Subject: Pipe inspection crawler for our regional depots

Dear colleagues,

We are a public water and sewerage utility. We need a tethered pipe inspection crawler, a robot that carries a camera through mains and sewers so that nobody has to enter them. We buy by open tender, about 100 a year, and our depots must be able to buy tyres or treads, bearings and seals as standard items.

It must work in round pipes of 450 to 1,000 mm bore and steer on flat chamber floors. The camera should be within 30 mm of the pipe's axis at 450 mm, and no more than 150 mm below it at 1,000 mm. It must look along the pipe at every height, square at the wall all round, and back to 120 degrees from straight ahead. It needs its own light and a scale in the picture.

It drags 100 m of our 8 mm tether, about 100 N, up a slope of 1 in 10. On the level it should do 20 m/min and pass over 50 mm debris. The tether delivers 48 V and 200 W at the crawler. Our locators receive 512 Hz.

Crews lower it on a rope through openings of 1,000 x 600 mm, and it must land upright with nobody below. The limit is 35 kg. We pull a dead machine back by its tether with up to 1,500 N, and the tail fitting must also take 300 N upward. If the fully raised camera catches on the way back, it must give way below 250 N, with or without power.

Protection is IP68, at 5 m of water. We charge sealed equipment with dry gas at 0.5 bar.

The build cost should stay under 14,000 euros. The maker is a small machining shop with two fitters and no budget for moulds or casting patterns.

Regards,
Fleet purchasing

## Design

**1. What a round pipe asks of wheels and camera**

Four wheels with 230 x 72 mm tyres stand on a 296 mm track. In a 450 mm pipe the tyre shoulders touch 175.5 mm from the middle, so the axles lie √(225² − 175.5²) − 105 = 36 mm below the pipe's axis. At 1,000 mm they lie about 360 mm below it.

The camera therefore has to stand close to 36 mm above the axles in the small pipe, and at least 210 mm above them in the large one. I set 48 mm and 259 mm.

Tracks would meet a round pipe only on their outer edges, and their belts are special spares. The tyres are a stock size, 2.80/2.50-4. The wheelbase is 312 mm, close to the track, which keeps scrub low when the crawler steers by its wheel speeds.

**2. Two motors for four wheels**

The camera folds into a trough in the nose whose floor is only 4 mm above the axle line. No 32 mm motor fits on the axle line there. Four motors would also buy two more gearmotors against the cost limit.

So one 48 V, 80 W gearmotor a side lies lengthwise behind the trough. It drives the rear axle through a 15:45 bevel pair. Five spur gears, module 1.5 with 52 teeth, carry the drive forward: 4 x 78 = 312 mm. A chain would need a tensioner inside a sealed cover.

- Need: 100 N of tether + 29 N of slope + about 15 N of rolling = 144 N.
- Available: 2 x 12 N m / 0.115 m = 209 N rated.
- Turning on the spot at friction 0.6: the tyres of one side slip at 0.6 x 294 N / 2 = 88 N, against 104 N rated.
- Speed: 10,700 rpm / (103 x 3) = 35 rpm, or 25 m/min.

The pinions run in their own bearing block, so the gearhead shafts carry no side load.

**3. Axles that take knocks behind seals**

Each 20 mm stainless axle runs in a 6804 bearing in the body and a 6004 near the wheel, 38 mm apart. Six times the static wheel load is 441 N, which gives 441 x 60.5 mm = 27 N m at the outer bearing, or 34 MPa. That bearing sees 441 x 98.5 / 38 = 1.14 kN.

Two pressure-type lip seals stand back to back, one against gas and one against water. They run on a hardened sleeve that can be replaced without the axle.

**4. Raising the camera without tilting it**

A single arm would tilt the camera's rotation axis by the lift angle, and its sweep would no longer follow the pipe wall. A fixed mast that holds the camera 325 mm above a flat floor would put it 174 mm above the axis of a 450 mm pipe.

A parallelogram avoids both. One central arm and two flat links, 306 mm long, swing 45 degrees and raise the camera by 211 mm.

- Need: the camera end, estimated at 3.3 kg, asks 32.4 N x 0.306 m = 9.9 N m.
- Available: 25 N m rated from a 15 W gearmotor and a 28:1 worm drive.
- The worm's lead angle is atan(1.75 / 21) = 4.8 degrees, so it should hold the arm without a brake.

**5. Letting a snagged camera fold**

A self-locking lift would trap a dead machine. The worm wheel therefore sits on a greased cone, pressed by a disc spring, and slips at 45 N m. At full height that is 45 / 0.228 m = 197 N at the camera, and its weight helps. The angle sensor sits on the lift shaft, so a slip doesn't falsify its reading.

**6. Seeing all round**

A pan-and-tilt head needs two coordinated movements to follow a joint round the pipe. Here a fork turns endlessly about the pipe's direction, and the head swivels ±135 degrees in it. A slip ring passes power and video.

Both axes use a 16 mm gearmotor and a 20:58 gear ratio, for 32 degrees a second. If the head, estimated at 0.6 kg, sat 20 mm off its axis, it would need 0.12 N m. The swivel gives 0.8 N m and the rotation 1 N m. Seal drag comes on top and has to be measured.

Four lamps and an LED ring give light. Two laser dots 43.8 mm apart give the scale.

**7. Lowering and dragging back**

A yoke hinged 50 mm ahead of the middle lies back on the lift tower. Raised by 66 degrees, it stands on heels, with its tube 1.5 mm from the line midway between the axles. How level the crawler then hangs depends on its centre of mass, which is still to be worked out. The yoke stops short of upright and falls back by itself.

The tether's aramid is potted in a hinged anchor on the tow bar, so the electrical plug takes no pull.

- 1,500 N on the clevis: 1,500 / (2 x 4.8 x 15.4 mm) = 10 MPa.
- 300 N upward: 300 x 142 mm on the 22 mm square stem = 24 MPa.
- The same 300 N on the foot's single row of four M6 screws: 300 x 154 / 11 / 4 = 1.05 kN each.

**8. Body material**

The body's outline is 456 x 120 x 96 mm, or 5.3 litres. Half hollow, it would weigh about 7 kg in aluminium and 21 kg in stainless steel, which would break the mass limit. It is 6061-T6. The axles, lift shaft, links and yoke are stainless steel.

**9. Power and wires**

The power board feeds both wheel motors and makes 12 V. A control board handles the surface link and the lift. A camera board sits in the carrier.

A 4 mm cable loops under the lift arm. The leads have slack, so the deck and the camera can be drawn out to their plugs. The 512 Hz sonde sits in a stainless cup on the tail, outside the aluminium that would screen it.

**Making**

- Milled aluminium: body, deck, side covers, carrier, fork, lift arm. At 100 a year this needs no dedicated moulds.
- One side cover fits both sides. Its rear dowel hole locates it, and its front slot takes up spacing errors.
- Turned: axles, housings, hubs, lamp cans, neck, seal sleeves.
- Spur gears of the wheel drive: 16MnCr5, hobbed and case-hardened.
- Links and yoke: 3 mm stainless sheet, laser-cut; the links are bent, and the yoke is welded to its tube.
- Bought: motors, bevel pairs, worm wheel, bearings, seals, tyres, slip ring, zoom camera.

**Assembly and service**

1. Press the bearings on the axles by their inner rings, slide the axles into the body and fit the bevel wheels.
2. Lower in the motors and pinion block as one unit, set the mesh and screw it down.
3. Fit idlers, side covers, axle housings and seal sleeves, then the tether socket, sonde and nose lamps.
4. Build the camera, then the deck with clutch, lift and boards. Join them, plug in and close the body.
5. Fit links, yoke, tow bar, anchor and wheels. Charge with gas and test for leaks.

With the deck off, both drive motors lift out. One central screw frees a wheel, and six more open its rim for a new tyre.

**Check against the brief**

- Pipes of 450 to 1,000 mm: met. With the lift folded and the anchor trailing behind, the yoke's end is the highest part. At 450 mm it stands 112 mm above the axis, where the pipe leaves 214 mm.
- Camera height: met, 12 mm above the axis at 450 mm and 101 mm below it at 1,000 mm.
- View: range met for level, endless rotation and swivel, 135 degrees back; torque against the seals' drag is to be tested. The look back to 120 degrees is missed with the lift folded: the front tyres hide part of it to each side. To look over them the lift must rise, how far is to be worked out; at 450 mm this takes the camera more than 30 mm off the axis, and the wall low beside the tyres stays hidden. I ask the buyer whether that will do for a short look.
- Scale: fitted, two dots 43.8 mm apart; how parallel the beams run is to be measured. Light level: to be tested.
- Tether on the slope: torque met, 209 N against 144 N. Grip on slime: to be tested.
- Steering on flat floors: to be tested; the margin at rated torque is small.
- Speed: met, 25 m/min. Debris: met under the body, 67 mm clear; climbing it on the wheels is to be tested.
- 48 V, 200 W: missed in peaks, until the power board limits the whole current. At rated load the wheels ask about 163 W and the rest 32 W, before converter losses. In peaks the wheels alone would ask 2 x 2.5 A x 48 V = 240 W at full speed. The power board must therefore measure the crawler's whole current and turn both wheel motors down together at 4.1 A, or 197 W. This limit isn't in the model yet. The 12 V supply can give the rest up to 3 A, or 36 W. That would leave the wheels 197 - 36 = 161 W, less converter losses, so the crawler would slow down at peak torque. The 144 N on the slope take about 144 / 209 x 163 W = 112 W, which the limit doesn't touch. The limit and the speed that it leaves at rated load are to be tested.
- 512 Hz locating: fitted; range to be tested.
- Opening: met, about 850 x 372 mm with the tether turned up.
- Landing upright: not shown. The centre of mass and the strength of the yoke, its pivots and its heels must be worked out before it is tested on the rope.
- 35 kg: estimated at 30 kg; to be weighed.
- 1,500 N and 300 N: met in the tow bar and its screws. With both loads at once the stem sees 27 MPa, against a yield of 240 MPa, and each screw 1.4 kN, against 4.2 kN for M6 in the softest A2 grade. The potted anchor is to be tested.
- Giving way below 250 N: met fully raised, at 197 N with the clutch as set. Whether it sticks after long standing is to be tested. Partly raised, it takes more.
- IP68 at 5 m: to be tested; the lip seals are rated for 5 bar.
- Gas at 0.5 bar: 1.4 kN on the deck inside its seal, or 128 N on each of 11 screws. Tightness to be tested.
- Standard wearing parts: met for tyres, tubes, bearings and seals.
- No moulds or patterns: met. Whether two fitters can build 100 a year is to be worked out from the assembly times.
- 14,000 euros: not costed, which must be done before release. Two drive motors, shared pieces and stock tyres serve it.

These weak spots stay open:

- The front axle may stand 0.09 mm out over 38 mm, about 8 minutes of arc, near the 10 that its bearings allow. Their life at that angle is to be worked out.
- The wheels have no brake. The controller holds them on a slope. Whether the gearheads alone hold the 29 N once the stop button has cut the power is to be worked out; if not, the motors need brakes.
- Each cheek cover seats on both its joint and a post, so those depths need care.
- The worm, neck and pinion bearings are tight on both rings and must be pressed in with care.
- Some milled edges need deburring by hand.

The model that follows has no remedy yet for the look back past the front tyres, and no limit yet on the whole current. The lift height that the look back takes, the buyer's answer, the current limit, the sums for landing upright and the costing hold up its release.

design.py (build123d, millimetres) builds the pieces and their assembly, and ends with product, the parts list, where each made piece names the folder of its shop programs. Its other words: bodies: what moves as one, the first standing still; joins: how the copies of a body hold; joints: a tree, each at 0 in the pose drawn; stops: copies that meet at the end of a range; loops: pins that close a linkage; couples: gears, screws, belts and cables; rolls: how it runs on the floor; cables: drawn only; order: each copy with the way it comes from, and how far; show: about six seconds of the product at work; along: threaded on before the wire is fixed; yearly: how many are made in a year; spec: the ratings, loads, sizes and flows of such a product; drives: what moves each axis; tools: tool points with their payload. Part 1 of 5:

FILE: design.py
"""Tethered four-wheel pipe inspection crawler with a parallelogram lift and a rotate-and-swivel camera.

x runs across (left side +x), y to the rear, z up. Turned pieces have their axis along z.
"""
from math import acos, atan2, cos, degrees, hypot, pi, radians, sin, sqrt, tan

from build123d import *


# ---- Standard sizes
PITCH = {2: 0.4, 2.5: 0.45, 3: 0.5, 4: 0.7, 5: 0.8, 6: 1, 8: 1.25}  # ISO 261, coarse
FREE = {2: 2.4, 2.5: 2.9, 3: 3.4, 4: 4.5, 5: 5.5, 6: 6.6}  # ISO 273 clearance holes
CAP_HEAD = {2: (3.8, 1.5), 2.5: (4.5, 2), 3: (5.5, 2.5), 4: (7, 3), 5: (8.5, 4), 6: (10, 5), 8: (13, 6)}  # ISO 4762: head, key
SUNK_HEAD = 2.24  # ISO 10642: head over thread diameter
LEAD = 0.5  # lead-in chamfer of seats and shaft ends
EDGE = 0.3  # broken edge
RUN_OUT = 1  # of the drill, past a blind reamed hole
SLIP = 0.04  # taken off a shaft that slides or runs in its bore
NIP = 0.01  # taken off the seat of a bearing's outer ring: K6
TIGHT = 0.006  # put on the journal of its inner ring: k5
END_FLOAT = 0.2  # of a shaft between its two bearing shoulders
KEY_NIP, PIN_NIP, BUSH_NIP, SEAL_NIP = 0.02, 0.02, 0.04, 0.15  # interference of keys (P9), dowels, plain bushes and lip seals
CORD, CORD_GROOVE, CORD_DEPTH = 2, 2.6, 1.55  # 2 mm O-ring cord and its groove
RING, RING_GROOVE, RING_DEPTH = 1.5, 2, 1.15  # 1.5 mm O-rings and their grooves
B6004, B6804, B6805 = (20, 42, 12), (20, 32, 7), (25, 37, 7)  # ball bearings: bore, outside, width
B6902, B7000, B6702 = (15, 28, 7), (10, 26, 8), (15, 21, 4)
LIP_CONE, LIP_START = 20, {25: 22.5, 30: 27.3}  # DIN 3760: the cone that opens a seal's lip, and its small end for each track
CLOSE_M2 = 2.2  # ISO 273, fine
BOARD = 1.6
GLAND_THREAD = (12, 1.5)  # EN 60423

# ---- Wheels
TYRE_D, TYRE_W, LUGS = 230, 72, 44
RIM_LINE, RIM_LINE_W = (69, 33), 2  # the rib round each sidewall, just outside the rim: radius and offset, width
WHEELBASE, TRACK = 312, 296
AXLE_Z, AXLE_Y = TYRE_D / 2, WHEELBASE / 2
RIM_SEAT, RIM_D, RIM_W, RIM_FLANGE, BEAD_W = 101.6, 128, 58, 5, 10  # 4-inch rim
DISH_MOUTH, DISH_D, DISH_LIP, WELL_D, WELL_TOP = 98, 92, 4, 61, 24.5
HUB_X, HUB_BOSS, HUB_BARREL, HUB_FLOOR = 109, 36, 86, 20
HUB_L = TRACK / 2 + RIM_W / 2 + RIM_FLANGE - HUB_X
HUB_FACE = TRACK / 2 - RIM_W / 2 - HUB_X
RIM_SCREWS, RIM_PCD, WHEEL_WASHER_T = 6, 74, 4
VALVE_R, VALVE_TURN, VALVE_CLOCK, VALVE_BEND = 39, -115, 90, 45
VALVE_FREE = 14  # for a stock tube's bent TR87 stem: its knee needs 10.5 at 45 degrees, and 12 at 90
VALVE_DEPTH, VALVE_D, VALVE_STEM, VALVE_BORE, SPUD_D, SPUD_L, BEAD_NIP = 19, 7.7, 13, 3, 13, 22, 0.5
VALVE_PIVOT, VALVE_SWING = (0, 27, -3), 75  # the stem is swung into its hole about this point
VALVE_SLOT_W, VALVE_SLOT_R, VALVE_SLOT_END = 16, 36, 52  # leads the stem along the barrel to its hole as the tyre goes on

# ---- Body
BODY_W, BODY_H, NOSE_Y, TAIL_Y, FACET = 120, 96, -218, 238, 25
SIDE_X, BODY_TOP, BODY_BOTTOM = BODY_W / 2, AXLE_Z + BODY_H / 2, AXLE_Z - BODY_H / 2
NOSE_RECESS_W, NOSE_RECESS_Z, NOSE_RECESS_Y, NOSE_RECESS_R = 102, 85, -198, 22
TROUGH_R, TROUGH_END, TROUGH_FILLET = 44, -88, 10
BAY_W, BAY_FRONT, BAY_REAR, BAY_FLOOR, BAY_R = 84, -64, 220, 73, 11
BAY_REAR_FLOOR = 83  # under the bevel gears: leaves a wall of 6 to the tail's facet
BAY_MOUTH_W, BAY_MOUTH_REAR, BAY_MOUTH_Z, BAY_MOUTH_R = 90, 223, 141, 10.5  # wider round the worm drive
BAY_SEAL = 3.3  # from the mouth's edge to the middle of its cord
SOCKET_Z, SOCKET_THREAD, SOCKET_PITCH = 120, 20, 1.5
SONDE_AT, SONDE_D, SONDE_L, TAIL_STUD_L = (-30, 140), 12, 50, 17  # on the tail, where the aluminium doesn't screen its field
POD_D, POD_L, POD_BORE, POD_END, POD_FLANGE, POD_FLANGE_T, POD_FLATS = 22, 60, 12.5, 6, 28, 10, 24  # the sonde's housing
POD_RING_SEAT, POD_HOLE_L = SOCKET_THREAD + 2 * RING_GROOVE, TAIL_Y - BAY_REAR + 6
DECK_SCREWS = [(s * 53.5, y) for s in (1, -1) for y in (-28, 50, 128, 229)] + [(30, -78), (-30, -78), (0, 232)]

# ---- Side covers and the gear trains under them
COVER_T, COVER_WAIST, COVER_BOSS_R, COVER_CHAMFER = 16, 11, 62, 7
COVER_END_CHAMFER, COVER_CORNER, COVER_BLEND = 11, 17, 10
GEAR_M, GEAR_Z, GEAR_W, GEAR_HUB, GEAR_HOLES, GEAR_HOLE, GEAR_HOLE_PCD = 1.5, 52, 10, 23.5, 6, 15, 48
GEAR_STEP = GEAR_M * GEAR_Z
IDLER_Y = [-GEAR_STEP, 0, GEAR_STEP]
CHAMBER_R, CHAMBER_IN, CHAMBER_OUT, CHAMBER_SEAL, BEARING_RELIEF = 42, 53, 66, 2.6, 27
IDLER_PIN, IDLER_PIN_L, IDLER_PIN_X, IDLER_BUSH, IDLER_FLOAT = 12, 24, 44, 16, 0.2
COVER_SCREWS = [(k * GEAR_STEP / 2, s * 38) for k in (-3, -1, 1, 3) for s in (1, -1)] + [(k * 192, s * 36) for k in (1, -1) for s in (1, -1)]
COVER_GRIP, GEAR_BEARING_SEAT = 5, (B6804[1], B6804[2] + END_FLOAT)  # the seat is H7: the outer ring slides in
COVER_DOWEL, COVER_DOWEL_Y = (5, 10), 208  # two line the outer bearings up with the inner ones
COVER_DOWEL_DEPTH, COVER_SLOT = COVER_DOWEL[1] / 2 + 1, (7, COVER_DOWEL[0] + SLIP)  # the front one stands in a slot: length, width

# ---- Axles
AXLE_D, AXLE_COLLAR, AXLE_END, AXLE_KEY = 20, 25, HUB_X + HUB_FLOOR - 0.5, 6  # DIN 6885 key
OUTER_BEARING_X, BEVEL_SEAT, BEVEL_KEY, BEVEL_IN, BEVEL_OUT = 81.5, 15, 5, 25, 41
GEAR_KEY_L, WHEEL_KEY_L, BEVEL_KEY_L = 12, 16, 12
HOUSING_D, HOUSING_FLANGE, HOUSING_GRIP, HOUSING_PCD = 50, 70, 6, 60
AXLE_SEAL = (AXLE_COLLAR, 37, 6)  # pressure-type lip seal, seat and track to DIN 3760
COVER_X = SIDE_X + COVER_T
SLEEVE_X = OUTER_BEARING_X + B6004[2]
SLEEVE_L = HUB_X - SLEEVE_X
AXLE_SEAL_X = HUB_X - 1 - 2 * AXLE_SEAL[2]

# ---- Drive motors
BEVEL_M, BEVEL_PINION_Z, BEVEL_WHEEL_Z, BEVEL_FACE = 1.25, 15, 45, 9
MOTOR_X, MOTOR_D, MOTOR_L, MOTOR_PILOT, MOTOR_PCD, MOTOR_SHAFT, MOTOR_SHAFT_L = 18, 32, 120, 19, 26, 8, 28
MOTOR_KEY, MOTOR_KEY_L, MOTOR_KEY_Z = 3, 16, 19  # one size over DIN 6885, for the reversing torque
BULKHEAD_Y, BULKHEAD_T, BULKHEAD_GRIP, BULKHEAD_SCREW_UP, BULKHEAD_DOWEL = 85, 7, 3.8, 12, (4, 12)
BLOCK_W, BLOCK_L, BLOCK_UP, BLOCK_DOWN, BLOCK_STEP = BAY_W - 1, 32, 18, 22, 5  # the pinions' bearing block
BLOCK_Y = BULKHEAD_Y + BULKHEAD_T
BLOCK_SCREW_X, BLOCK_SCREWS, BLOCK_PINS, BLOCK_PIN, BLOCK_PIN_UP = 37, (11, 27), (13, 27), (6, 14), 5
PAD_FRONT, PAD_TOP = BLOCK_Y + 4, AXLE_Z - BLOCK_DOWN
BEVEL_COLLAR, BEVEL_BACK = 17.5, AXLE_Y - BLOCK_Y - BLOCK_L  # its back counts from the apex
CIRCLIP, BORE_CIRCLIP = (14.3, 19, 1), (23.6, 29.4, 1.2)  # DIN 471 for 15 mm and DIN 472 for 28 mm: inside, outside, thickness
CIRCLIP_GAP, CIRCLIP_PLAY = 2, 0.1

# ---- Lift: a parallelogram
ARM_ROOT = (185, 194)
LIFT_REACH, LIFT_OFFSET = (-306, 17), (-76, -19)  # root to tip, and arm to link
ARM_TIP = (ARM_ROOT[0] + LIFT_REACH[0], ARM_ROOT[1] + LIFT_REACH[1])
LINK_ROOT = (ARM_ROOT[0] + LIFT_OFFSET[0], ARM_ROOT[1] + LIFT_OFFSET[1])
LINK_TIP = (ARM_TIP[0] + LIFT_OFFSET[0], ARM_TIP[1] + LIFT_OFFSET[1])
LIFT_SWING = 45
LIFT_STOP, ARM_TAIL = LIFT_SWING + 1, (18, 30)  # there the arm's tail lands on the deck, so far behind the shaft
ARM_W, ARM_EYE, ARM_HUB, ARM_KNEE, ARM_PIN, ARM_BUSH, CROSS_PIN = 32, 9, 14, (-57, 236), 10, 12, 6
CROSS_PIN_L, PULL_THREAD, PIN_KEEPER = 32, (4, 6), (8, 6)  # ISO 8735, and the set screw that keeps it in and its thread clean
CROSS_PIN_Z, PIN_SPOT = ARM_ROOT[1] - ARM_HUB + RUN_OUT, 9
ARM_BELLY, CLIP_Y, CLIP_REACH, CAMERA_CABLE_D = 216, -20, 12, 4
SLOT_X = ARM_W / 2 + 1
SHEET, SHEET_BEND = 3, 4
LINK_X, LINK_W, LINK_KNEE, LINK_EYE_R, PIVOT_D = 63, 24, 210, 11, 10
GUARD_FROM, GUARD_L, GUARD_H, GUARD_LEAN, GUARD_R = 107, 80, 23, 25, 6
PIVOT_FLOAT, SLEEVE_BORE = 0.4, 6.2

# ---- Deck with the lift tower
DECK_FRONT, DECK_LOW, DECK_STEP_Y, DECK_TOP, DECK_LEDGE, DECK_GRIP = -86, 171, 58, 193, 187, 4.5
EAR_R, EAR_SLOPE, EAR_WALL, EAR_BORE, SLOT_FLOOR, SLOT_FRONT = 34, 35, 5, 33, 179, 150
CAP_D, CAP_T, CAP_PCD, CAP_SPIGOT = 49, 4, 40, 13
PLUG_Y, PLUG_D, PLUG_T, PLUG_THREAD, PLUG_PITCH, PLUG_WELL, PLUG_HOLLOW = 108, 40, 4, 30, 1.5, 13, 20
DECK_GLAND = (27, 181)
SENSOR_HOLE_X, SENSOR_W = -36, 9

# ---- Lift drive
WORM_M, WORM_D, WORM_L, WORM_WHEEL_Z, WORM_WHEEL_W = 1.75, 21, 28, 28, 14
WORM_WHEEL_D, WORM_COLLAR = 54, 14
WORM_LEAD, WORM_CENTRES = pi * WORM_M, (WORM_D + WORM_WHEEL_Z * WORM_M) / 2
WORM_X = SLOT_X + EAR_WALL + 0.5 + WORM_WHEEL_W / 2
WORM_Z = ARM_ROOT[1] - WORM_CENTRES
WORM_SPAN, WORM_BOX, WORM_WALL, WORM_FOOT, WORM_BOLTS, TANG = 19, 30, 6, 16, 23, 3
WORM_END = WORM_SPAN + B7000[2]
WORM_FOOT_SCREWS, WORM_FOOT_X, WORM_FOOT_GRIP, WORM_WINDOW = (-24, -3, 18), -22.5, 8, 7.5
WORM_DOWEL, WORM_DOWELS = (6, 14), (-13.5, 7.5)  # they take the worm's thrust into the deck
LIFT_MOTOR_D, LIFT_MOTOR_L, LIFT_MOTOR_PILOT = 22, 72, 16
SHAFT_D, SHAFT_KEY, SHAFT_KEY_L, SHAFT_WAY, SHAFT_COLLAR = 17, 5, 18, 17.4, 19
SHAFT_SEAL, SHAFT_GROOVE = (17.12, 2.62), (21.7, 3)  # X-ring AS568-115: bore and cord; its groove: diameter and width
SHAFT_SEAL_X = SLOT_X + EAR_WALL / 2
SHAFT_KEY_X = SLOT_X + EAR_WALL + 0.2 + SHAFT_KEY_L / 2  # two keys
SHAFT_SHOULDER = SIDE_X - CAP_SPIGOT

# ---- Slip clutch: a disc spring presses the worm wheel onto a greased cone with 3.9 kN. It is set on the bench to slip at 45 N m,
# over the motor's 35 and under the 69 that the cross pin bears. Sizes along the shaft count from the middle of the wheel.
CONE_D, CONE_ANGLE, CONE_END, CLUTCH_THREAD, CLUTCH_FROM, CLUTCH_TO = 33, 10, 6, (25, 1), -7.3, 16.3
CLUTCH_WASHER = (25, 35, 2)  # DIN 988 support washer
DISC_SPRING, DISC_FREE, DISC_SQUEEZE = (25.4, 50, 2), 3.4, 0.8  # DIN 2093 B 50
CLUTCH_NUT_D, CLUTCH_NUT_PCD, CLUTCH_NUT_HOLE = 51, 38, 4
DISC_Z = WORM_WHEEL_W / 2 + CLUTCH_WASHER[2]
CLUTCH_NUT_Z = DISC_Z + DISC_FREE - DISC_SQUEEZE
CLUTCH_NUT_TOP = CLUTCH_TO - 0.5  # short of the hub's end, so that the nut can be backed off

# ---- Lowering yoke
YOKE_PIVOT, YOKE_X, YOKE_W, YOKE_L, YOKE_SLOPE, YOKE_EYE, YOKE_SWING = (-50, 174), 67, 32, 338, 11, 9.5, 66
YOKE_HEEL, YOKE_HEEL_H = (14, 24), 5  # with the yoke up, it stands on the side cover so far ahead of the pivot
TUBE_D, TUBE_WALL, TUBE_REST = 26.9, 2, 57  # DN 20 tube, lying on the tower at that angle
TUBE_AT = tuple(c + (EAR_R + TUBE_D / 2) * f(radians(TUBE_REST)) for c, f in zip(ARM_ROOT, (cos, sin)))
TUBE_ON_ARM = Vector(TUBE_AT[0] - YOKE_PIVOT[0], TUBE_AT[1] - YOKE_PIVOT[1]).rotate(Axis.Z, -YOKE_SLOPE)

# ---- Carrier and camera neck
CAMERA_Z, CARRIER_Y, CARRIER_D, CARRIER_BORE, CARRIER_WALL = 163, -207, 85, 66, 6
SADDLE_W, SADDLE_Z, SADDLE_Y, CLEVIS_Y, CLEVIS_END, CLEVIS_TOP, TOP_CHAMFER = 62, 200, -190.5, -143, -108, 229, 8
BOSS_D, BOSS_ROOT, BOSS_SPOT, BARREL_STEP = 20, 37, 44, 0.5
CARRIER_GLAND, CARRIER_VALVE = (21, 178), (-21, 178)
SPOT_D, SPOT_DEPTH, CLEVIS_SPOT, BRACKET_SPOT, NECK_SPOT = 3, 2, (-140, 219), (-182, 219), (26, 23)  # small blind holes; on the neck: angle and z
FLANGE_T, FLANGE_PCD, FLANGE_SCREWS, NECK_D, NECK_L, NECK_SPIGOT = 6, 76, 8, 66, 42, 8
SPINDLE_FLANGE, SPINDLE_FLANGE_T, SPINDLE_PILOT, SPINDLE_SEAT, SPINDLE_BORE, SPINDLE_VENT, SPINDLE_END = 46, 4, 20, 20, 10, 3, -20.5
SPINDLE_SCREWS = [(a * 9.5, b * 16.5) for a in (1, -1) for b in (1, -1)]
NECK_SEAL, NECK_BEARING_Z = (30, 42, 6), 16  # pressure-type lip seal, seat and track to DIN 3760
NECK_SLEEVE_Z = NECK_BEARING_Z + B6805[2]
NECK_SLEEVE_L, NECK_SLEEVE_BORE = NECK_L + 1 - SPINDLE_FLANGE_T - NECK_SLEEVE_Z, B6805[0] + SLIP
FINE_M, FINE_PINION_Z, FINE_IDLER_Z, FINE_WHEEL_Z, FINE_W = 0.6, 20, 39, 58, 4
ROTATE_CENTRES = FINE_M * (FINE_PINION_Z + FINE_WHEEL_Z) / 2
ROTATE_HUB, ROTATE_SCREW_Z, ROTATE_WHEEL_W, SPINDLE_FLAT = 28, -12, 4.5, 9
SMALL_MOTOR_D, SMALL_MOTOR_L, SMALL_MOTOR_PILOT, SMALL_MOTOR_PCD, SMALL_MOTOR_SHAFT = 16, 48, 7, 12, 3
SMALL_MOTOR_FLAT = SMALL_MOTOR_SHAFT / 2 - 0.5
PINION_GAP, PINION_HUB = 5.2, 9  # from the motor's face
STACK_D, STACK_PCD, STACK_SPACERS, SLIP_RING_PCD, SLIP_RING_L = 62, 54, (15, 25), 18.5, 22
MAGNET_D, HALL, ROTATE_HOME_R, HOME_WAY = 3, (4, 3, 1.5), 13.5, (22, 7)  # home switches, and the way for one's plug
PLATE_Z = -NECK_SPIGOT - STACK_SPACERS[0] - SHEET

# ---- Fork and head
SWIVEL_Y, SWIVEL_POSE, SWIVEL_RANGE = -337, 9, 135
FORK_R, FORK_H, FORK_CROWN, FORK_SEAM, FORK_THROAT, FORK_GAP = 45, 29, 35, 33, 59.5, 0.3
FORK_L = CARRIER_Y - NECK_L - 1 - SWIVEL_Y
PLATEAU_X, PLATEAU_H, PLATEAU_END, CHEEK_ROOF, POST_D, POST_BUSH, SWIVEL_MOTOR_X = 34.5, 18.6, 80.5, 38.8, 8, 10, 29.5
IDLER_POSTS = [FINE_M * (FINE_WHEEL_Z + FINE_IDLER_Z) / 2 + k * FINE_M * FINE_IDLER_Z for k in (0, 1)]
SWIVEL_MOTOR_Y = IDLER_POSTS[1] + FINE_M * (FINE_IDLER_Z + FINE_PINION_Z) / 2
CHEEK_GRIP, CHEEK_WASHER_T, CHEEK_SINK, FORK_WIRE = 2.5, 1, 8.5, (75, 9)
CHEEK_RIM, CHEEK_RIM_X, CHEEK_PLAY, CHEEK_SEAL_X, CHEEK_LEAD = 3, 37.3, 0.05, 35.1, 0.6  # the spigot on which a cover seals
CHEEK_BORE = CHEEK_RIM + CHEEK_PLAY
CHANNEL_W, CHANNEL_END, CHANNEL_ROOF = 6.5, 14, 42.7  # for the head's wires under the cheek cover
DUCT_W, DUCT_TURN, DUCT_END, DUCT_GRIP, WIRE_SLEEVE = 4, 12, 21.5, (16.5, 5), (3.2, 4.2)  # their way between the stops, aimed past the post
PLUG_ROOM_Y, PLUG_ROOM_H, PLUG_ROOM_X, FORK_PLUG = (61.8, 79.2), 14, 21, (12, 4.5, 9.5)  # in the right cheek
SWIVEL_BOSS, SWIVEL_BOSS_X, TRUNNION_WAY = 24.4, 37, 15.4  # round the swivel's bearings
SWIVEL_SEAL, SWIVEL_GROOVE, BACK_UP_T = (15.6, 1.78), (18.2, 2), 0.6  # X-ring AS568-016: bore and cord; its groove: diameter and width
STOP_LUG_W, STOP_R, STOP_LUG_R, STOP_ANGLE = 5.5, 12, 17, SWIVEL_RANGE + 5  # the stops that spare the head's wires
SWIVEL_HOME = 120  # the swivel at which the lug's magnet passes its switch
HEAD_D, HEAD_W, HEAD_SEAM, HEAD_FRONT, HEAD_FACE, DOME_SEAM, DOME_STEP = 72, 58, 33, 50, 61, -22, 0.4
HEAD_BORE, HEAD_FLOOR, HEAD_MOUTH, TRUNNION_SINK, TRUNNION_PCD, TRUNNION_GRIP, HEAD_WAY = 44, -20, 51, 2, 9.2, 6, (4, 7)
HEAD_SEAL, HEAD_GROOVE, HEAD_GROOVE_DEPTH = (12, 1), (12, 14.8), 0.75  # O-ring under each trunnion, and its groove
BEZEL_SCREWS, BEZEL_SEAT = [(a * 24.8, b * 20.5) for a in (1, -1) for b in (1, -1)], 45
LENS_D, WINDOW_D, WINDOW_T, WINDOW_Z, WINDOW_THREAD, WINDOW_PITCH, BEZEL_FLOOR, BEZEL_BORE = 28, 34, 3, 43, 36, 0.75, 40, 48
LIGHT_ANGLES, LIGHT_IN, LIGHT_OUT, LIGHT_SPAN, LIGHT_T, LED_R, LED_HOLE = (42, 90, 138, 222, 270, 318), 19.2, 28.5, 40, 8, 21.7, 4.8
PORT_R, PORT_D, PORT_T, SPANNER_PCD, SPANNER_HOLE = 23, 7, 1, 32.5, 1.5
LASER_R, LASER_D, LASER_L = 21.9, 4, 8  # two measuring lasers behind the ports
ZOOM_W, ZOOM_L, ZOOM_BOLTS, ZOOM_PCD, ZOOM_TURN, ZOOM_SPACER, ZOOM_BRACKET_T, ZOOM_BRACKET_D = 30, 50, 24, 42, 13, 5, 1.5, 47
ZOOM_BRACKET_Z = BEZEL_FLOOR - BOARD - ZOOM_SPACER - ZOOM_BRACKET_T

# ---- Lamps: sizes along the axis count from the front of the ring
LAMP_D, LAMP_RING_L, LAMP_OPENING, LAMP_LIP, LAMP_THREAD, LAMP_PITCH = 41, 14, 34, 1.5, 38, 1
LAMP_GLASS, LAMP_GLASS_T, LAMP_BORE, REFLECTOR_H, LAMP_PCD, LAMP_WIRE, LAMP_WELL = 36, 2.5, 29, 13, 22, 4.5, 8
LAMP_MOUTH = -LAMP_LIP - LAMP_GLASS_T
LAMP_FLOOR = LAMP_MOUTH - REFLECTOR_H - BOARD
NOSE_LAMP, NOSE_CAN_D, NOSE_STUD = (23.5, -232, 107), 34, (16, 1.5)
NOSE_CAN_L = NOSE_RECESS_Y - NOSE_LAMP[1]
TOP_LAMP, TOP_LAMP_TOE, TOP_CAN_D, TOP_CAN_L, TOP_CAN_TAIL, TOP_STUD = (25, -237, 225), 6, 43, 50, 19, (14, 1)
NOSE_STUD_L, TOP_STUD_L = 19, 9.5
BRACKET_TOP, BRACKET_FIELD_W, BRACKET_FIELD_Y, BRACKET_FIELD_DEPTH = 235, 34, (-182, -147), 0.5
NOSE_RING_SEAT, TOP_RING_SEAT, LAMP_LEAD_D = NOSE_STUD[0] + 2 * RING_GROOVE, 1.5, 2  # counterbore and countersink for the studs' O-rings
BRACKET_SCREWS, BRACKET_GRIP, BRACKET_WIRE_Y, BRACKET_SEAL = [(22, -152), (-22, -152)], 14, -172, 2.6

# ---- Tether fittings
TOW_Z, TOW_W, TOW_PIVOT_Y = 175, 22, 392
TOW_GAP, TOW_THROAT, TOW_FOOT_T, TOW_SCREWS, TOW_CHAMFER = 12.4, 32, 12, (24, 40), 5
ANCHOR_D, ANCHOR_L, ANCHOR_CONE, ANCHOR_TONGUE, ANCHOR_RISE, ANCHOR_OUTLET, TETHER_D = 18, 150, 14, 30, 47, 55, 8
ANCHOR_TIP, ANCHOR_JOINT, ANCHOR_THREAD, ANCHOR_SPIGOT, POTTING_D, POTTING_L = 12.5, 108, (15, 1), 9, 13.4, 28

# ---- Boards: size, and where the plugs stand on them
BOARD_SPACER = 5
POWER_BOARD, POWER_AT = (82, 108), (0, -6)
POWER_PLUGS = {"tether": (22, -40), "link": (-14, -47), "left motor": (MOTOR_X, 28), "right motor": (-MOTOR_X, 28), "sonde": (8, -37), "brake": (-33, -36),
               "left lamp": (NOSE_LAMP[0], 45), "right lamp": (-NOSE_LAMP[0], 45)}
CONTROL_BOARD, CONTROL_AT = (56, 96), (-15, 99)
CONTROL_PLUGS = {"link": (1, 35), "camera": (-15, 24), "lift motor": (22, 8), "lift sensor": (13, -42), "line": (-6, -42)}
DUMP_AT, DUMP_SIZE, DUMP_HOLE = (-17, 190), (16, 21, 5), 5  # the brake resistor, which the deck cools
CAMERA_BOARD_D, CAMERA_BOARD_EYE = 63, 9
CAMERA_PLUGS = {"supply": (2, 24), "rotate motor": (-8, 12), "slip ring": (17, 0), "left lamp": (13, -21), "right lamp": (-3, -16), "home": (-14.5, -15.5)}
BOARD_INSET, LAMP_BOARD_D, RING_BOARD, RING_PADS = 4.5, 28, (47.6, 27), (-17.5, 4.7)

SIDES = (1, -1)
CENTRED_DOWN = (Align.CENTER, Align.CENTER, Align.MAX)
CENTRED_UP = (Align.CENTER, Align.CENTER, Align.MIN)


# ================================================================ sketches, holes and places
def outline(plane, corners):
    """A closed outline. A third value at a corner is its chamfer, or, if negative, its radius."""
    with BuildSketch(plane) as sketch:
        area = sum(a[0] * b[1] - a[1] * b[0] for a, b in zip(corners, corners[1:] + corners[:1]))
        Polygon(*[c[:2] for c in corners][::1 if area > 0 else -1], align=None)
        for u, v, size in (c for c in corners if len(c) == 3):
            corner = sketch.vertices().sort_by_distance((u, v, 0))[0]
            chamfer(corner, size) if size > 0 else fillet(corner, -size)
    return sketch.sketch


def half_section(corners):
    """The section of a turned piece, from (diameter, z) corners."""
    return outline(Plane.XZ, [(c[0] / 2, *c[1:]) for c in corners])


def rounded(plane, u0, u1, v0, v1, radius):
    return outline(plane, [(u, v, -radius) for u, v in ((u0, v0), (u1, v0), (u1, v1), (u0, v1))])


def block(x0, x1, y0, y1, z0, z1, mode=Mode.ADD):
    with Locations((min(x0, x1), y0, z0)):
        Box(abs(x1 - x0), y1 - y0, z1 - z0, align=Align.MIN, mode=mode)


def holes(places, *steps, lead=0):
    """Stepped holes, (diameter, depth) from the mouth inward, down the -z of each place."""
    corners, top = [(0, 0)], 0
    for d, depth in steps:
        corners += [(d + 2 * lead, 0), (d, -lead)] if lead and not top else [(d, -top)]
        corners, top = corners + [(d, -depth)], depth
    tool = Solid.revolve(half_section(corners + [(0, -top)]).face(), 360, Axis.Z)
    add([tool.moved(place) for place in places], mode=Mode.SUBTRACT)


def tapped(d, depth):
    """The steps of a blind tapped hole."""
    return (d, depth), (d - PITCH[d], depth + 2 * PITCH[d])


def reamed(d, depth):
    """The steps of a blind reamed hole."""
    return (d, depth), (round(d - (0.2 if d > 4 else 0.1), 1), depth + RUN_OUT)


def sunk_holes(places, d, depth):
    holes(places, (FREE[d], depth), lead=(SUNK_HEAD * d - FREE[d]) / 2)


def facing(point, z, x=None):
    """A place whose z axis points along z."""
    return Plane(point, x or ((1, 0, 0) if not z[0] else (0, 0, 1)), z).location


def across(side, x, y, z):
    """A place on one side, z outward and x up."""
    return facing((side * x, y, z), (side, 0, 0))


def ring_of(count, pcd, z=0, start=0):
    return [Pos(pcd / 2 * cos(a), pcd / 2 * sin(a), z) for a in (radians(start + k * 360 / count) for k in range(count))]


def square_of(size, z=0):
    return [Pos(a * size / 2, b * size / 2, z) for a in SIDES for b in SIDES]


def turned_over(places):
    return [place * FLIP for place in places]


def key_seat(d, width, length, z, side=1):
    """DIN 6885 seat on the +x side of a shaft, or on the other."""
    with BuildSketch(Plane.YZ.offset(side * key_floor(d, width))) as seat:
        with Locations((0, z)):
            SlotOverall(length, width - KEY_NIP, rotation=90)
    extrude(seat.sketch, side * d / 2, mode=Mode.SUBTRACT)


def key_floor(d, width):
    return d / 2 - (width + 1) / 2


def keyway_top(d, width):
    return d / 2 + width / 2 - 0.2


def keyway(d, width, z0, z1):
    block(0, keyway_top(d, width), -width / 2, width / 2, z0, z1, Mode.SUBTRACT)


def flank(module, teeth, backlash):
    """(radius, half angle) along an involute flank, from root to tip."""
    pitch = module * teeth / 2
    base, root, tip = pitch * cos(radians(20)), pitch - 1.25 * module, pitch + module
    involute = lambda r: tan(acos(base / r)) - acos(base / r)
    half = lambda r: (pi * module / 2 - backlash) / (2 * pitch) + involute(pitch) - involute(max(r, base))
    start = max(base, root + 0.3 * module)
    return [(root, half(start) + 0.22 * module / root)] + [(r, half(r)) for r in (start, (3 * start + 2 * tip) / 5, tip)]


def tooth_edges(module, teeth, backlash, angle=0):
    at = lambda r, a: (r * cos(angle + a), r * sin(angle + a))
    rise, fall = ([at(r, s * a) for r, a in flank(module, teeth, backlash)] for s in (-1, 1))
    return [Edge.make_line(*rise[:2]), Edge.make_three_point_arc(*rise[1:]), Edge.make_line(rise[3], fall[3]),
            Edge.make_three_point_arc(*fall[:0:-1]), Edge.make_line(fall[1], fall[0])]


def backlash_of(module):
    return round(0.07 * module, 2)


def gear_face(module, teeth, z=0):
    """A 20 degree involute gear, one tooth on +x."""
    each = [tooth_edges(module, teeth, backlash_of(module), 2 * pi * k / teeth) for k in range(teeth)]
    edges = [e for a, b in zip(each, each[1:] + each[:1]) for e in (*a, Edge.make_line(a[-1] @ 1, b[0] @ 0))]
    return Face(Wire(edges)).moved(Pos(0, 0, z))


def chamber(plane, grow=0):
    """The room round one side's five gears, long along the plane's x."""
    with BuildSketch(plane) as sketch:
        with Locations(*[(y, 0) for y in (-AXLE_Y, *IDLER_Y, AXLE_Y)]):
            Circle(CHAMBER_R + grow)
        fillet([v for v in sketch.vertices() if abs(v.Y) > 1], 8 - grow)
    return sketch.sketch


def bay(z, front=BAY_FRONT, rear=BAY_REAR):
    return rounded(Plane.XY.offset(z), -BAY_W / 2, BAY_W / 2, front, rear, BAY_R)


def bay_mouth(z, grow=0):
    return rounded(Plane.XY.offset(z), -BAY_MOUTH_W / 2 - grow, BAY_MOUTH_W / 2 + grow, BAY_FRONT - grow, BAY_MOUTH_REAR + grow, BAY_MOUTH_R + grow)


def plateau(plane, grow=0):
    """The raised field on a fork cheek, long along the plane's x."""
    h = PLATEAU_H + grow
    with BuildSketch(plane) as sketch:
        Rectangle(PLATEAU_END + grow, 2 * h, align=(Align.MIN, Align.CENTER))
        fillet(sketch.vertices().group_by(Axis.X)[-1], 8 + grow)
        Circle(h)
    return sketch.sketch


def wire_room(z, grow=0):
    """The wire chamber under the lamp bracket."""
    return rounded(Plane.XY.offset(z), -22 - grow, 22 + grow, BRACKET_WIRE_Y - 6 - grow, BRACKET_WIRE_Y + 6 + grow, 5 + grow)


def seal_groove(shape, offset, width, depth):
    """A groove round shape(grow); depth runs along z."""
    band = shape(offset + width / 2).face().cut(shape(offset - width / 2).face())
    extrude(band, abs(depth), dir=(0, 0, depth), mode=Mode.SUBTRACT)


FLIP = Rot(180, 0, 0)
UP, DOWN, FORWARD, BACK = (0, 0, 1), (0, 0, -1), (0, -1, 0), (0, 1, 0)


# ================================================================ body and drive
PAD_SCREWS, PAD_THREAD = [Pos(s * BLOCK_SCREW_X, BLOCK_Y + y, PAD_TOP) for s in SIDES for y in BLOCK_SCREWS], (4, 11.5)
PAD_PINS = [Pos(0, BLOCK_Y + y, PAD_TOP) for y in BLOCK_PINS]
COVER_DOWELS = [across(s, SIDE_X, k * COVER_DOWEL_Y, AXLE_Z) for s in SIDES for k in SIDES]
SOCKET, SONDE = facing((0, TAIL_Y, SOCKET_Z), BACK), facing((SONDE_AT[0], TAIL_Y, SONDE_AT[1]), BACK)


def make_body():
    with BuildPart() as body:
        side = [(NOSE_Y, BODY_BOTTOM, FACET), (TAIL_Y, BODY_BOTTOM, FACET), (TAIL_Y, BODY_TOP), (NOSE_Y, BODY_TOP, FACET)]
        extrude(outline(Plane.YZ, side), SIDE_X, both=True)
        # recess for the nose lamps, and the trough that the camera folds into
        recess = rounded(Plane.XZ.offset(-NOSE_RECESS_Y), -NOSE_RECESS_W / 2, NOSE_RECESS_W / 2, NOSE_RECESS_Z, 2 * BODY_TOP, NOSE_RECESS_R)
        extrude(recess, NOSE_RECESS_Y - NOSE_Y, mode=Mode.SUBTRACT)
        trough = outline(Plane.XY.offset(CAMERA_Z), [(0, NOSE_Y), (TROUGH_R, NOSE_Y), (TROUGH_R, TROUGH_END, -TROUGH_FILLET), (0, TROUGH_END)])
        revolve(trough, Axis((0, 0, CAMERA_Z), BACK), mode=Mode.SUBTRACT)
        # motor bay with a pad for the pinion block, and its seal
        for room in (bay_mouth(BAY_MOUTH_Z), bay(PAD_TOP), bay(BAY_FLOOR, rear=PAD_FRONT), bay(BAY_REAR_FLOOR, front=BLOCK_Y + BLOCK_L)):
            extrude(room, BODY_H, mode=Mode.SUBTRACT)
        holes(PAD_SCREWS, *tapped(*PAD_THREAD))
        holes(PAD_PINS, *reamed(BLOCK_PIN[0] - PIN_NIP, BLOCK_PIN[1] - BLOCK_PIN_UP))
        seal_groove(lambda grow: bay_mouth(BODY_TOP, grow), BAY_SEAL, CORD_GROOVE, -CORD_DEPTH)
        holes([Pos(x, y, BODY_TOP) for x, y in DECK_SCREWS], *tapped(4, 9))
        # gear chambers, bearing seats and idler pins
        for s in SIDES:
            extrude(chamber(Plane((s * SIDE_X, 0, AXLE_Z), BACK, (s, 0, 0))), CHAMBER_IN - SIDE_X, mode=Mode.SUBTRACT)
            floor = lambda y, z=0: across(s, CHAMBER_IN, y, AXLE_Z + z)
            holes([floor(-AXLE_Y)], GEAR_BEARING_SEAT, (BEARING_RELIEF, B6804[2] + 1), lead=LEAD)
            holes([floor(AXLE_Y)], GEAR_BEARING_SEAT, (BEARING_RELIEF, CHAMBER_IN - BAY_W / 2), lead=LEAD)
            holes([floor(y) for y in IDLER_Y], (IDLER_PIN - PIN_NIP, CHAMBER_IN - IDLER_PIN_X), lead=LEAD)
            holes([across(s, SIDE_X, y, AXLE_Z + z) for y, z in COVER_SCREWS], *tapped(4, 8.5))
        holes(COVER_DOWELS, *reamed(COVER_DOWEL[0] - PIN_NIP, COVER_DOWEL[1] / 2))
        # threads for the nose lamps, drilled on to the bay, and for the tether socket and the sonde's housing
        lamp_places = [facing((s * NOSE_LAMP[0], NOSE_RECESS_Y, NOSE_LAMP[2]), FORWARD) for s in SIDES]
        holes(lamp_places, (NOSE_RING_SEAT, RING_DEPTH), (NOSE_STUD[0], NOSE_STUD_L + 3), (NOSE_STUD[0] - NOSE_STUD[1], BAY_FRONT - NOSE_RECESS_Y + 1))
        holes([SOCKET], (SOCKET_THREAD, TAIL_Y - BAY_REAR))
        holes([SONDE], (POD_RING_SEAT, RING_DEPTH), (SOCKET_THREAD, POD_HOLE_L))
    return body.part


def make_sonde_housing():
    """A closed cup that is part of the hull and takes the knocks."""
    neck, relief, floor = SOCKET_THREAD - 1.4 * SOCKET_PITCH, -RING_DEPTH - 0.35, POD_L - POD_END
    with BuildPart() as housing:
        revolve(half_section([
            (POD_BORE, -TAIL_STUD_L, LEAD), (SOCKET_THREAD, -TAIL_STUD_L, 1), (SOCKET_THREAD, relief - 2 * SOCKET_PITCH), (neck, relief - 2 * SOCKET_PITCH), (neck, relief),
            (SOCKET_THREAD - SLIP, relief), (SOCKET_THREAD - SLIP, 0), (POD_FLANGE, 0, EDGE), (POD_FLANGE, POD_FLANGE_T, 1), (POD_D, POD_FLANGE_T, -0.8), (POD_D, POD_L, -8),
            (0, POD_L), (0, floor), (POD_BORE, floor)]), Axis.Z)
        for s in SIDES:
            block(s * POD_FLATS / 2, s * POD_FLANGE, -POD_FLANGE, POD_FLANGE, SHEET, POD_FLANGE_T, Mode.SUBTRACT)
    return housing.part


def cover_ends():
    """The faceted ends of a side cover, drawn on until they meet."""
    end, corner = -NOSE_Y, BODY_H / 2 - FACET
    half = [(end, -corner), (end, corner), (0, end + corner)]
    return outline(Plane.XY, [(s * x, s * y, -COVER_CORNER) for s in SIDES for x, y in half])


def make_side_cover():
    """Long along x, its joint face on z = 0."""
    end, top = -NOSE_Y, BODY_H / 2
    with BuildPart() as cover:
        extrude(cover_ends(), COVER_T)
        chamfer(cover.faces().sort_by(Axis.Z)[-1].edges(), COVER_END_CHAMFER)
        fillet(cover.faces().sort_by(Axis.Z)[-1].edges(), COVER_BLEND)
        section = outline(Plane.YZ, [(-top, 0), (top, 0), (top, COVER_T, COVER_CHAMFER), (-top, COVER_T, COVER_CHAMFER)])
        extrude(section, end, both=True, mode=Mode.INTERSECT)
        # thinner between the two axle bosses
        with BuildSketch(Plane.XY.offset(COVER_WAIST)):
            Rectangle(WHEELBASE, BODY_H)
            with Locations((AXLE_Y, 0), (-AXLE_Y, 0)):
                Circle(COVER_BOSS_R, mode=Mode.SUBTRACT)
        extrude(amount=COVER_T, mode=Mode.SUBTRACT)
        holes([Pos(x, y, COVER_T) for x, y in COVER_SCREWS], (7.5, COVER_T - COVER_GRIP), (FREE[4], COVER_T))
        # gear chamber, seal groove, pin holes and axle housing seats
        depth = CHAMBER_OUT - SIDE_X
        extrude(chamber(Plane.XY), depth, mode=Mode.SUBTRACT)
        seal_groove(lambda grow: chamber(Plane.XY, grow), CHAMBER_SEAL, CORD_GROOVE, CORD_DEPTH)
        holes([Pos(x, 0, depth) * FLIP for x in IDLER_Y], (IDLER_PIN + 0.2, IDLER_PIN_X + IDLER_PIN_L - CHAMBER_OUT + 0.5))
        axles = [Pos(s * AXLE_Y, 0, COVER_T) for s in SIDES]
        holes(axles, (HOUSING_D, COVER_T), lead=LEAD)
        holes([axle * p for axle in axles for p in ring_of(4, HOUSING_PCD, start=45)], *tapped(4, 7.2))
        # the rear dowel's hole places the cover, the front one's slot only keeps it from turning
        holes([Pos(COVER_DOWEL_Y, 0) * FLIP], *reamed(COVER_DOWEL[0] + PIN_NIP, COVER_DOWEL_DEPTH), lead=EDGE)
        with BuildSketch():
            with Locations((-COVER_DOWEL_Y, 0)):
                SlotOverall(*COVER_SLOT)
        extrude(amount=COVER_DOWEL_DEPTH, mode=Mode.SUBTRACT)
        chamfer(cover.edges(Select.LAST).group_by(Axis.Z)[0], EDGE)
    return cover.part


def make_axle_housing():
    """Carries two lip seals, and slides over the outer bearing with its H7 seat."""
    inner, outer, groove = CHAMBER_OUT + 0.5 - COVER_X, HUB_X - 1 - COVER_X, -5.5
    seat, shoulder, seals = OUTER_BEARING_X - COVER_X, SLEEVE_X - COVER_X, AXLE_SEAL_X - COVER_X
    spigot, floor, bore = HOUSING_D - SLIP, HOUSING_D - 2 * RING_DEPTH, B6004[1]
    with BuildPart() as housing:
        revolve(half_section([
            (bore + 1, inner, EDGE), (spigot, inner, LEAD), (spigot, groove), (floor, groove), (floor, groove + RING_GROOVE), (spigot, groove + RING_GROOVE),
            (spigot, 0), (HOUSING_FLANGE, 0, EDGE), (HOUSING_FLANGE, HOUSING_GRIP, LEAD), (HOUSING_D, HOUSING_GRIP, -1), (HOUSING_D, outer, 1.5),
            (AXLE_SEAL[1], outer, LEAD), (AXLE_SEAL[1], seals), (33, seals), (33, shoulder), (bore, shoulder), (bore, seat), (bore + 1, seat - 1)]), Axis.Z)
        holes(ring_of(4, HOUSING_PCD, HOUSING_GRIP, 45), (FREE[4], HOUSING_GRIP))
    return housing.part


AXLE_KEYS = [((CHAMBER_IN + CHAMBER_OUT) / 2, GEAR_KEY_L), (HUB_X + HUB_FLOOR / 2, WHEEL_KEY_L)]
BEVEL_KEY_X = (BEVEL_IN + BEVEL_OUT) / 2

def axle(inner_end):
    """z counts from the middle of the crawler."""
    journal, wheel_seat = AXLE_D + TIGHT, AXLE_D - SLIP / 2
    with BuildPart() as shaft:
        revolve(half_section([
            *inner_end, (journal, CHAMBER_OUT), (AXLE_COLLAR, CHAMBER_OUT, EDGE), (AXLE_COLLAR, OUTER_BEARING_X, EDGE), (journal, OUTER_BEARING_X),
            (journal, SLEEVE_X - 0.5), (wheel_seat, SLEEVE_X), (wheel_seat, AXLE_END, LEAD), (0, AXLE_END)]), Axis.Z)
        holes([Pos(0, 0, AXLE_END)], *tapped(8, 19))
        for z, length in AXLE_KEYS:
            key_seat(AXLE_D, AXLE_KEY, length, z)
    return shaft.part


def make_front_axle():
    end = CHAMBER_IN - B6804[2]
    return axle([(0, end), (AXLE_D + TIGHT, end, LEAD)])


def make_rear_axle():
    seat = BEVEL_SEAT - SLIP / 2
    with BuildPart() as shaft:
        add(axle([(0, BEVEL_IN), (seat, BEVEL_IN, LEAD), (seat, BEVEL_OUT), (AXLE_D + TIGHT, BEVEL_OUT, LEAD)]))
        key_seat(BEVEL_SEAT, BEVEL_KEY, BEVEL_KEY_L, BEVEL_KEY_X)
    return shaft.part


def seal_track(bore, d, length):
    """A hardened track for two lip seals. The cone at z = 0 opens their lips; an O-ring shuts the bore."""
    cone, groove = (d - LIP_START[d]) / 2 / tan(radians(LIP_CONE)), round(bore) + 2 * RING_DEPTH
    low, high = (length - RING_GROOVE) / 2, (length + RING_GROOVE) / 2
    with BuildPart() as sleeve:
        revolve(half_section([
            (bore, 0, EDGE), (LIP_START[d], 0), (d, cone), (d, length, EDGE), (bore, length, LEAD), (bore, high), (groove, high), (groove, low), (bore, low)]), Axis.Z)
    return sleeve.part


def make_seal_sleeve():
    """Clamped between bearing and wheel."""
    return seal_track(AXLE_D, AXLE_SEAL[0], SLEEVE_L)


def spur_gear(bore, length):
    """Centred on z = 0, with a boss on each face and lightening holes."""
    with BuildPart() as gear:
        extrude(gear_face(GEAR_M, GEAR_Z), GEAR_W / 2, both=True)
        Cylinder(GEAR_HUB / 2, length)
        holes([Pos(0, 0, length / 2), Pos(0, 0, -length / 2) * FLIP], (bore, length / 2), lead=EDGE)
        holes(ring_of(GEAR_HOLES, GEAR_HOLE_PCD, GEAR_W / 2, 30), (GEAR_HOLE, GEAR_W))
    return gear.part


def make_axle_gear():
    length = CHAMBER_OUT - CHAMBER_IN
    with BuildPart() as gear:
        add(spur_gear(AXLE_D, length))
        keyway(AXLE_D, AXLE_KEY, -length, length)
    return gear.part


def make_idler_gear():
    return spur_gear(IDLER_BUSH, CHAMBER_OUT - CHAMBER_IN - 2 * IDLER_FLOAT)


def make_idler_pin():
    """Its foot is pressed into the body."""
    foot, journal = CHAMBER_IN - IDLER_PIN_X, IDLER_PIN - SLIP
    with BuildPart() as pin:
        revolve(half_section([(0, 0), (IDLER_PIN, 0, LEAD), (IDLER_PIN, foot), (journal, foot), (journal, IDLER_PIN_L, LEAD), (0, IDLER_PIN_L)]), Axis.Z)
    return pin.part


MOTOR_SEATS = [Pos(s * MOTOR_X, 0) for s in SIDES]
BULKHEAD_SCREWS, BULKHEAD_DOWELS = [Pos(0, s * BULKHEAD_SCREW_UP) * FLIP for s in SIDES], [Pos(s * BLOCK_SCREW_X, 0) * FLIP for s in SIDES]
BLOCK_SLOT_H, BLOCK_GROOVE = BLOCK_PIN_UP + 0.5, BORE_CIRCLIP[2] + CIRCLIP_PLAY
BLOCK_GROOVES = [BLOCK_STEP + B6902[2], BLOCK_L - B6902[2] - BLOCK_GROOVE]


def make_motor_bulkhead():
    """y is up from the axles."""
    half, foot = BLOCK_W / 2, 1 - BLOCK_DOWN
    with BuildPart() as plate:
        extrude(outline(Plane.XY, [(-half, foot, 2), (half, foot, 2), (half, BLOCK_UP, 2), (-half, BLOCK_UP, 2)]), BULKHEAD_T)
        holes(turned_over(MOTOR_SEATS), (MOTOR_PILOT, 2.5), (12, BULKHEAD_T), lead=EDGE)
        holes([m * p for m in MOTOR_SEATS for p in ring_of(4, MOTOR_PCD, BULKHEAD_T, 45)], (6, BULKHEAD_T - BULKHEAD_GRIP), (FREE[3], BULKHEAD_T))
        holes(BULKHEAD_SCREWS, (FREE[5], BULKHEAD_T))
        holes(BULKHEAD_DOWELS, (BULKHEAD_DOWEL[0] + PIN_NIP, BULKHEAD_T))
    return plate.part


def make_pinion_block():
    """Carries each bevel pinion in two bearings, which stand on circlips in one bore."""
    half, slot = BLOCK_W / 2, BLOCK_PIN[0] + SLIP
    with BuildPart() as housing:
        extrude(outline(Plane.XY, [(-half, -BLOCK_DOWN, 1), (half, -BLOCK_DOWN, 1), (half, BLOCK_UP, 1), (-half, BLOCK_UP, 1)]), BLOCK_L)
        holes([p * Pos(0, 0, BLOCK_L) for p in MOTOR_SEATS] + turned_over(MOTOR_SEATS), (B6902[1] - NIP, BLOCK_L / 2), lead=LEAD)
        holes([p * Pos(0, 0, z + BLOCK_GROOVE) for p in MOTOR_SEATS for z in BLOCK_GROOVES], (BORE_CIRCLIP[1], BLOCK_GROOVE))
        holes(BULKHEAD_SCREWS, *tapped(5, 10.5))
        holes(BULKHEAD_DOWELS, *reamed(BULKHEAD_DOWEL[0] - PIN_NIP, BULKHEAD_DOWEL[1] / 2))
        holes([facing((s * BLOCK_SCREW_X, BLOCK_UP, z), BACK) for s in SIDES for z in BLOCK_SCREWS], (FREE[4], BLOCK_UP + BLOCK_DOWN))
        with BuildSketch(Plane.XZ.offset(BLOCK_DOWN)) as guide:
            with Locations((0, BLOCK_PINS[0] + BLOCK_L / 2)):
                SlotCenterToCenter(BLOCK_L, slot, rotation=90)
        extrude(guide.sketch, -BLOCK_SLOT_H, mode=Mode.SUBTRACT)
    return housing.part


# ================================================================ wheels
DISH_SLOPE = atan2((DISH_D - WELL_D) / 2, WELL_TOP - DISH_LIP)
VALVE_SEAT = Rot(0, 0, VALVE_TURN) * Pos(VALVE_R, 0, HUB_L - WELL_TOP + (VALVE_R - WELL_D / 2) / tan(DISH_SLOPE)) * Rot(0, degrees(DISH_SLOPE) - 90, 0)
VALVE_HOLE = VALVE_SEAT * Pos(0, 0, 1)
SPUD = Pos(0, 0, HUB_X - TRACK / 2) * VALVE_HOLE


def rim_screws(z):
    """The valve lies midway between two."""
    return turned_over(ring_of(RIM_SCREWS, RIM_PCD, z, VALVE_TURN + 180 / RIM_SCREWS))


def make_wheel_hub():
    flange = HUB_L - RIM_FLANGE
    with BuildPart() as hub:
        revolve(half_section([
            (AXLE_D, 0, LEAD), (HUB_BOSS - SLIP, 0, LEAD), (HUB_BOSS - SLIP, HUB_FACE), (HUB_BARREL - SLIP, HUB_FACE, 1), (HUB_BARREL - SLIP, flange - BEAD_W - 9),
            (RIM_SEAT, flange - BEAD_W - 1), (RIM_SEAT, flange, -1), (RIM_D, flange, -1.5), (RIM_D, HUB_L, -1), (DISH_MOUTH, HUB_L), (DISH_D, HUB_L - DISH_LIP),
            (WELL_D, HUB_L - WELL_TOP), (WELL_D, HUB_FLOOR, -2), (AXLE_D, HUB_FLOOR)]), Axis.Z)
        keyway(AXLE_D, AXLE_KEY, 0, HUB_FLOOR)
        holes(rim_screws(HUB_FACE), *tapped(5, 12.5))
        holes([VALVE_HOLE], (VALVE_FREE, VALVE_DEPTH))
        with BuildSketch(Plane.XY.rotated((0, 0, VALVE_TURN))):
            SlotCenterPoint((RIM_SEAT / 2, 0), (VALVE_SLOT_R + VALVE_SLOT_W / 2, 0), VALVE_SLOT_W)
        extrude(amount=VALVE_SLOT_END, mode=Mode.SUBTRACT)
    return hub.part


def make_rim_ring():
    """The inner flange, which comes off to change the tyre; z = 0 on the hub."""
    with BuildPart() as ring:
        revolve(half_section([
            (HUB_BOSS, -RIM_FLANGE, LEAD), (RIM_D, -RIM_FLANGE, -1), (RIM_D, 0, -1.5), (RIM_SEAT, 0, -1), (RIM_SEAT, BEAD_W + 1, 1),
            (HUB_BARREL + 0.4, BEAD_W + 1, LEAD), (HUB_BARREL + 0.4, 0), (HUB_BOSS, 0, LEAD)]), Axis.Z)
        sunk_holes(rim_screws(-RIM_FLANGE), 5, RIM_FLANGE)
    return ring.part


def mirrored_section(half):
    """A tyre's section from (radius, z) corners on one side of its middle."""
    return outline(Plane.XZ, half + [(c[0], -c[1], *c[2:]) for c in half[::-1] if c[1]])


TYRE_CAVITY = [(107.5, 0, -60), (104, 18, -12), (91, 28, -16), (74, 29, -10), (62, RIM_W / 2 - BEAD_W + 1)]


def make_tyre():
    crown, wall, seat, flange = TYRE_D / 2, TYRE_W / 2, RIM_SEAT / 2 - BEAD_NIP, RIM_W / 2
    with BuildPart() as tyre:
        with BuildSketch(Plane.XZ):
            with BuildLine():
                ThreePointArc((crown - 3, -18), (crown, 0), (crown - 3, 18))
                for s in SIDES:
                    ThreePointArc((crown - 3, s * 18), (105, s * 27.5), (93, s * (wall - 2.8)))
                    Polyline((93, s * (wall - 2.8)), (92.5, s * (wall - 1.6)), (90, s * (wall - 1)), (89, s * (wall - 1.6)))
                    ThreePointArc((89, s * (wall - 1.6)), (79, s * (wall - 0.4)), (RIM_D / 2 + 1, s * (flange + 2.5)))
                    Polyline((RIM_D / 2 + 1, s * (flange + 2.5)), (RIM_D / 2, s * flange), (seat + 1, s * flange), (seat, s * (flange - 1)), (seat, 0))
            make_face()
            with Locations(*[(RIM_LINE[0], s * RIM_LINE[1]) for s in SIDES]):
                Circle(RIM_LINE_W / 2)
        revolve(axis=Axis.Z)
        revolve(mirrored_section(TYRE_CAVITY + [(seat - 1, flange - BEAD_W + 1)]), Axis.Z, mode=Mode.SUBTRACT)
        # cranked grooves between the lugs and a short one in each lug, staggered from side to side
        floor = outline(Plane.XZ, [(crown - 3.5, 0), (crown - 6, 17), (102.5, 26), (94, wall - 4), (94, 45), (125, 45), (125, 0)])
        tread = Solid.extrude(floor.face().moved(Pos(0, -15, 0)), (0, 30, 0))
        cranked = [(4.5, 5), (1.5, 9), (1.5, 15), (-1.8, 20), (-1.8, 44), (1.8, 44), (1.8, 21.5), (5, 16.5), (5, 10), (7, 7)]
        short = [(6.8, 23), (6.8, 44), (9.4, 44), (9.4, 23)]
        grooves = [Solid.extrude(outline(Plane.YZ.offset(80), g).face(), (50, 0, 0)).intersect(tread).solids()[0] for g in (cranked, short)]
        add([g.moved(Rot(0, 0, (k + half / 2) * 360 / LUGS) * Rot(180 * half, 0, 0)) for g in grooves for half in (0, 1) for k in range(LUGS)], mode=Mode.SUBTRACT)
    return tyre.part


def make_inner_tube():
    """The valve is vulcanised into its rubber foot, which fills the hub's hole."""
    wall, seat = 1.2, RIM_SEAT / 2 + 0.2
    with BuildPart() as tube:
        section = mirrored_section(TYRE_CAVITY + [(seat, RIM_W / 2 - BEAD_W + 1, -4)]).face()
        revolve(section, Axis.Z)
        with Locations(SPUD):
            Cylinder(SPUD_D / 2, SPUD_L, align=CENTRED_DOWN)
        revolve(Face(section.outer_wire().offset_2d(-wall)), Axis.Z, mode=Mode.SUBTRACT)
        holes([SPUD], (VALVE_D + SLIP, VALVE_STEM + 1), (VALVE_BORE, SPUD_L))
    return tube.part


def make_tyre_valve():
    """Its stem is bent, so that a pump reaches it in the dish."""
    knee = Pos(0, 0, 8) * Rot(0, 0, VALVE_CLOCK) * Rot(0, VALVE_BEND, 0)
    with BuildPart() as valve:
        revolve(half_section([
            (0, 3), (VALVE_BORE, 3), (VALVE_BORE, -VALVE_STEM), (VALVE_D, -VALVE_STEM), (VALVE_D, 1), (12, 1), (12, 4, -1.5), (7.4, 6), (7.4, 8), (0, 8)]), Axis.Z)
        with Locations(knee):
            Sphere(4)
        add(Solid.revolve(half_section([(0, 0), (7, 0), (7, 8), (10.5, 8, EDGE), (10, 20, -2), (0, 20)]).face(), 360, Axis.Z).moved(knee))
    return valve.part


# ================================================================ deck and lift drive
WHEEL_SLOT = (SLOT_X + EAR_WALL, WORM_X + CLUTCH_TO + END_FLOAT)
WORM_PINS = [Pos(WORM_X + WORM_FOOT_X, ARM_ROOT[0] + y, BODY_TOP) * FLIP for y in WORM_DOWELS]
DUMP = Pos(*DUMP_AT, BODY_TOP) * FLIP
WHEEL_ROOM_R, WORM_ROOM, LUG_TOP, GLAND_ROOM_TOP = WORM_WHEEL_D / 2 + 0.5, WORM_BOX / 2 + 0.2, YOKE_PIVOT[1] + 7, DECK_GLAND[1] + 7.5
DECK_OUTLET = facing((DECK_GLAND[0], DECK_STEP_Y, DECK_GLAND[1]), FORWARD)
TOW_HOLES, TOW_THREAD = [facing((s * x, TAIL_Y, TOW_Z), BACK) for s in SIDES for x in TOW_SCREWS], (6, 10.5)


def deck_board_holes():
    return [(at[0] + x, at[1] - y) for size, at in ((POWER_BOARD, POWER_AT), (CONTROL_BOARD, CONTROL_AT)) for x, y in board_holes(size)]


def board_holes(size):
    return [(a * (size[0] / 2 - BOARD_INSET), b * (size[1] / 2 - BOARD_INSET)) for a in SIDES for b in SIDES]
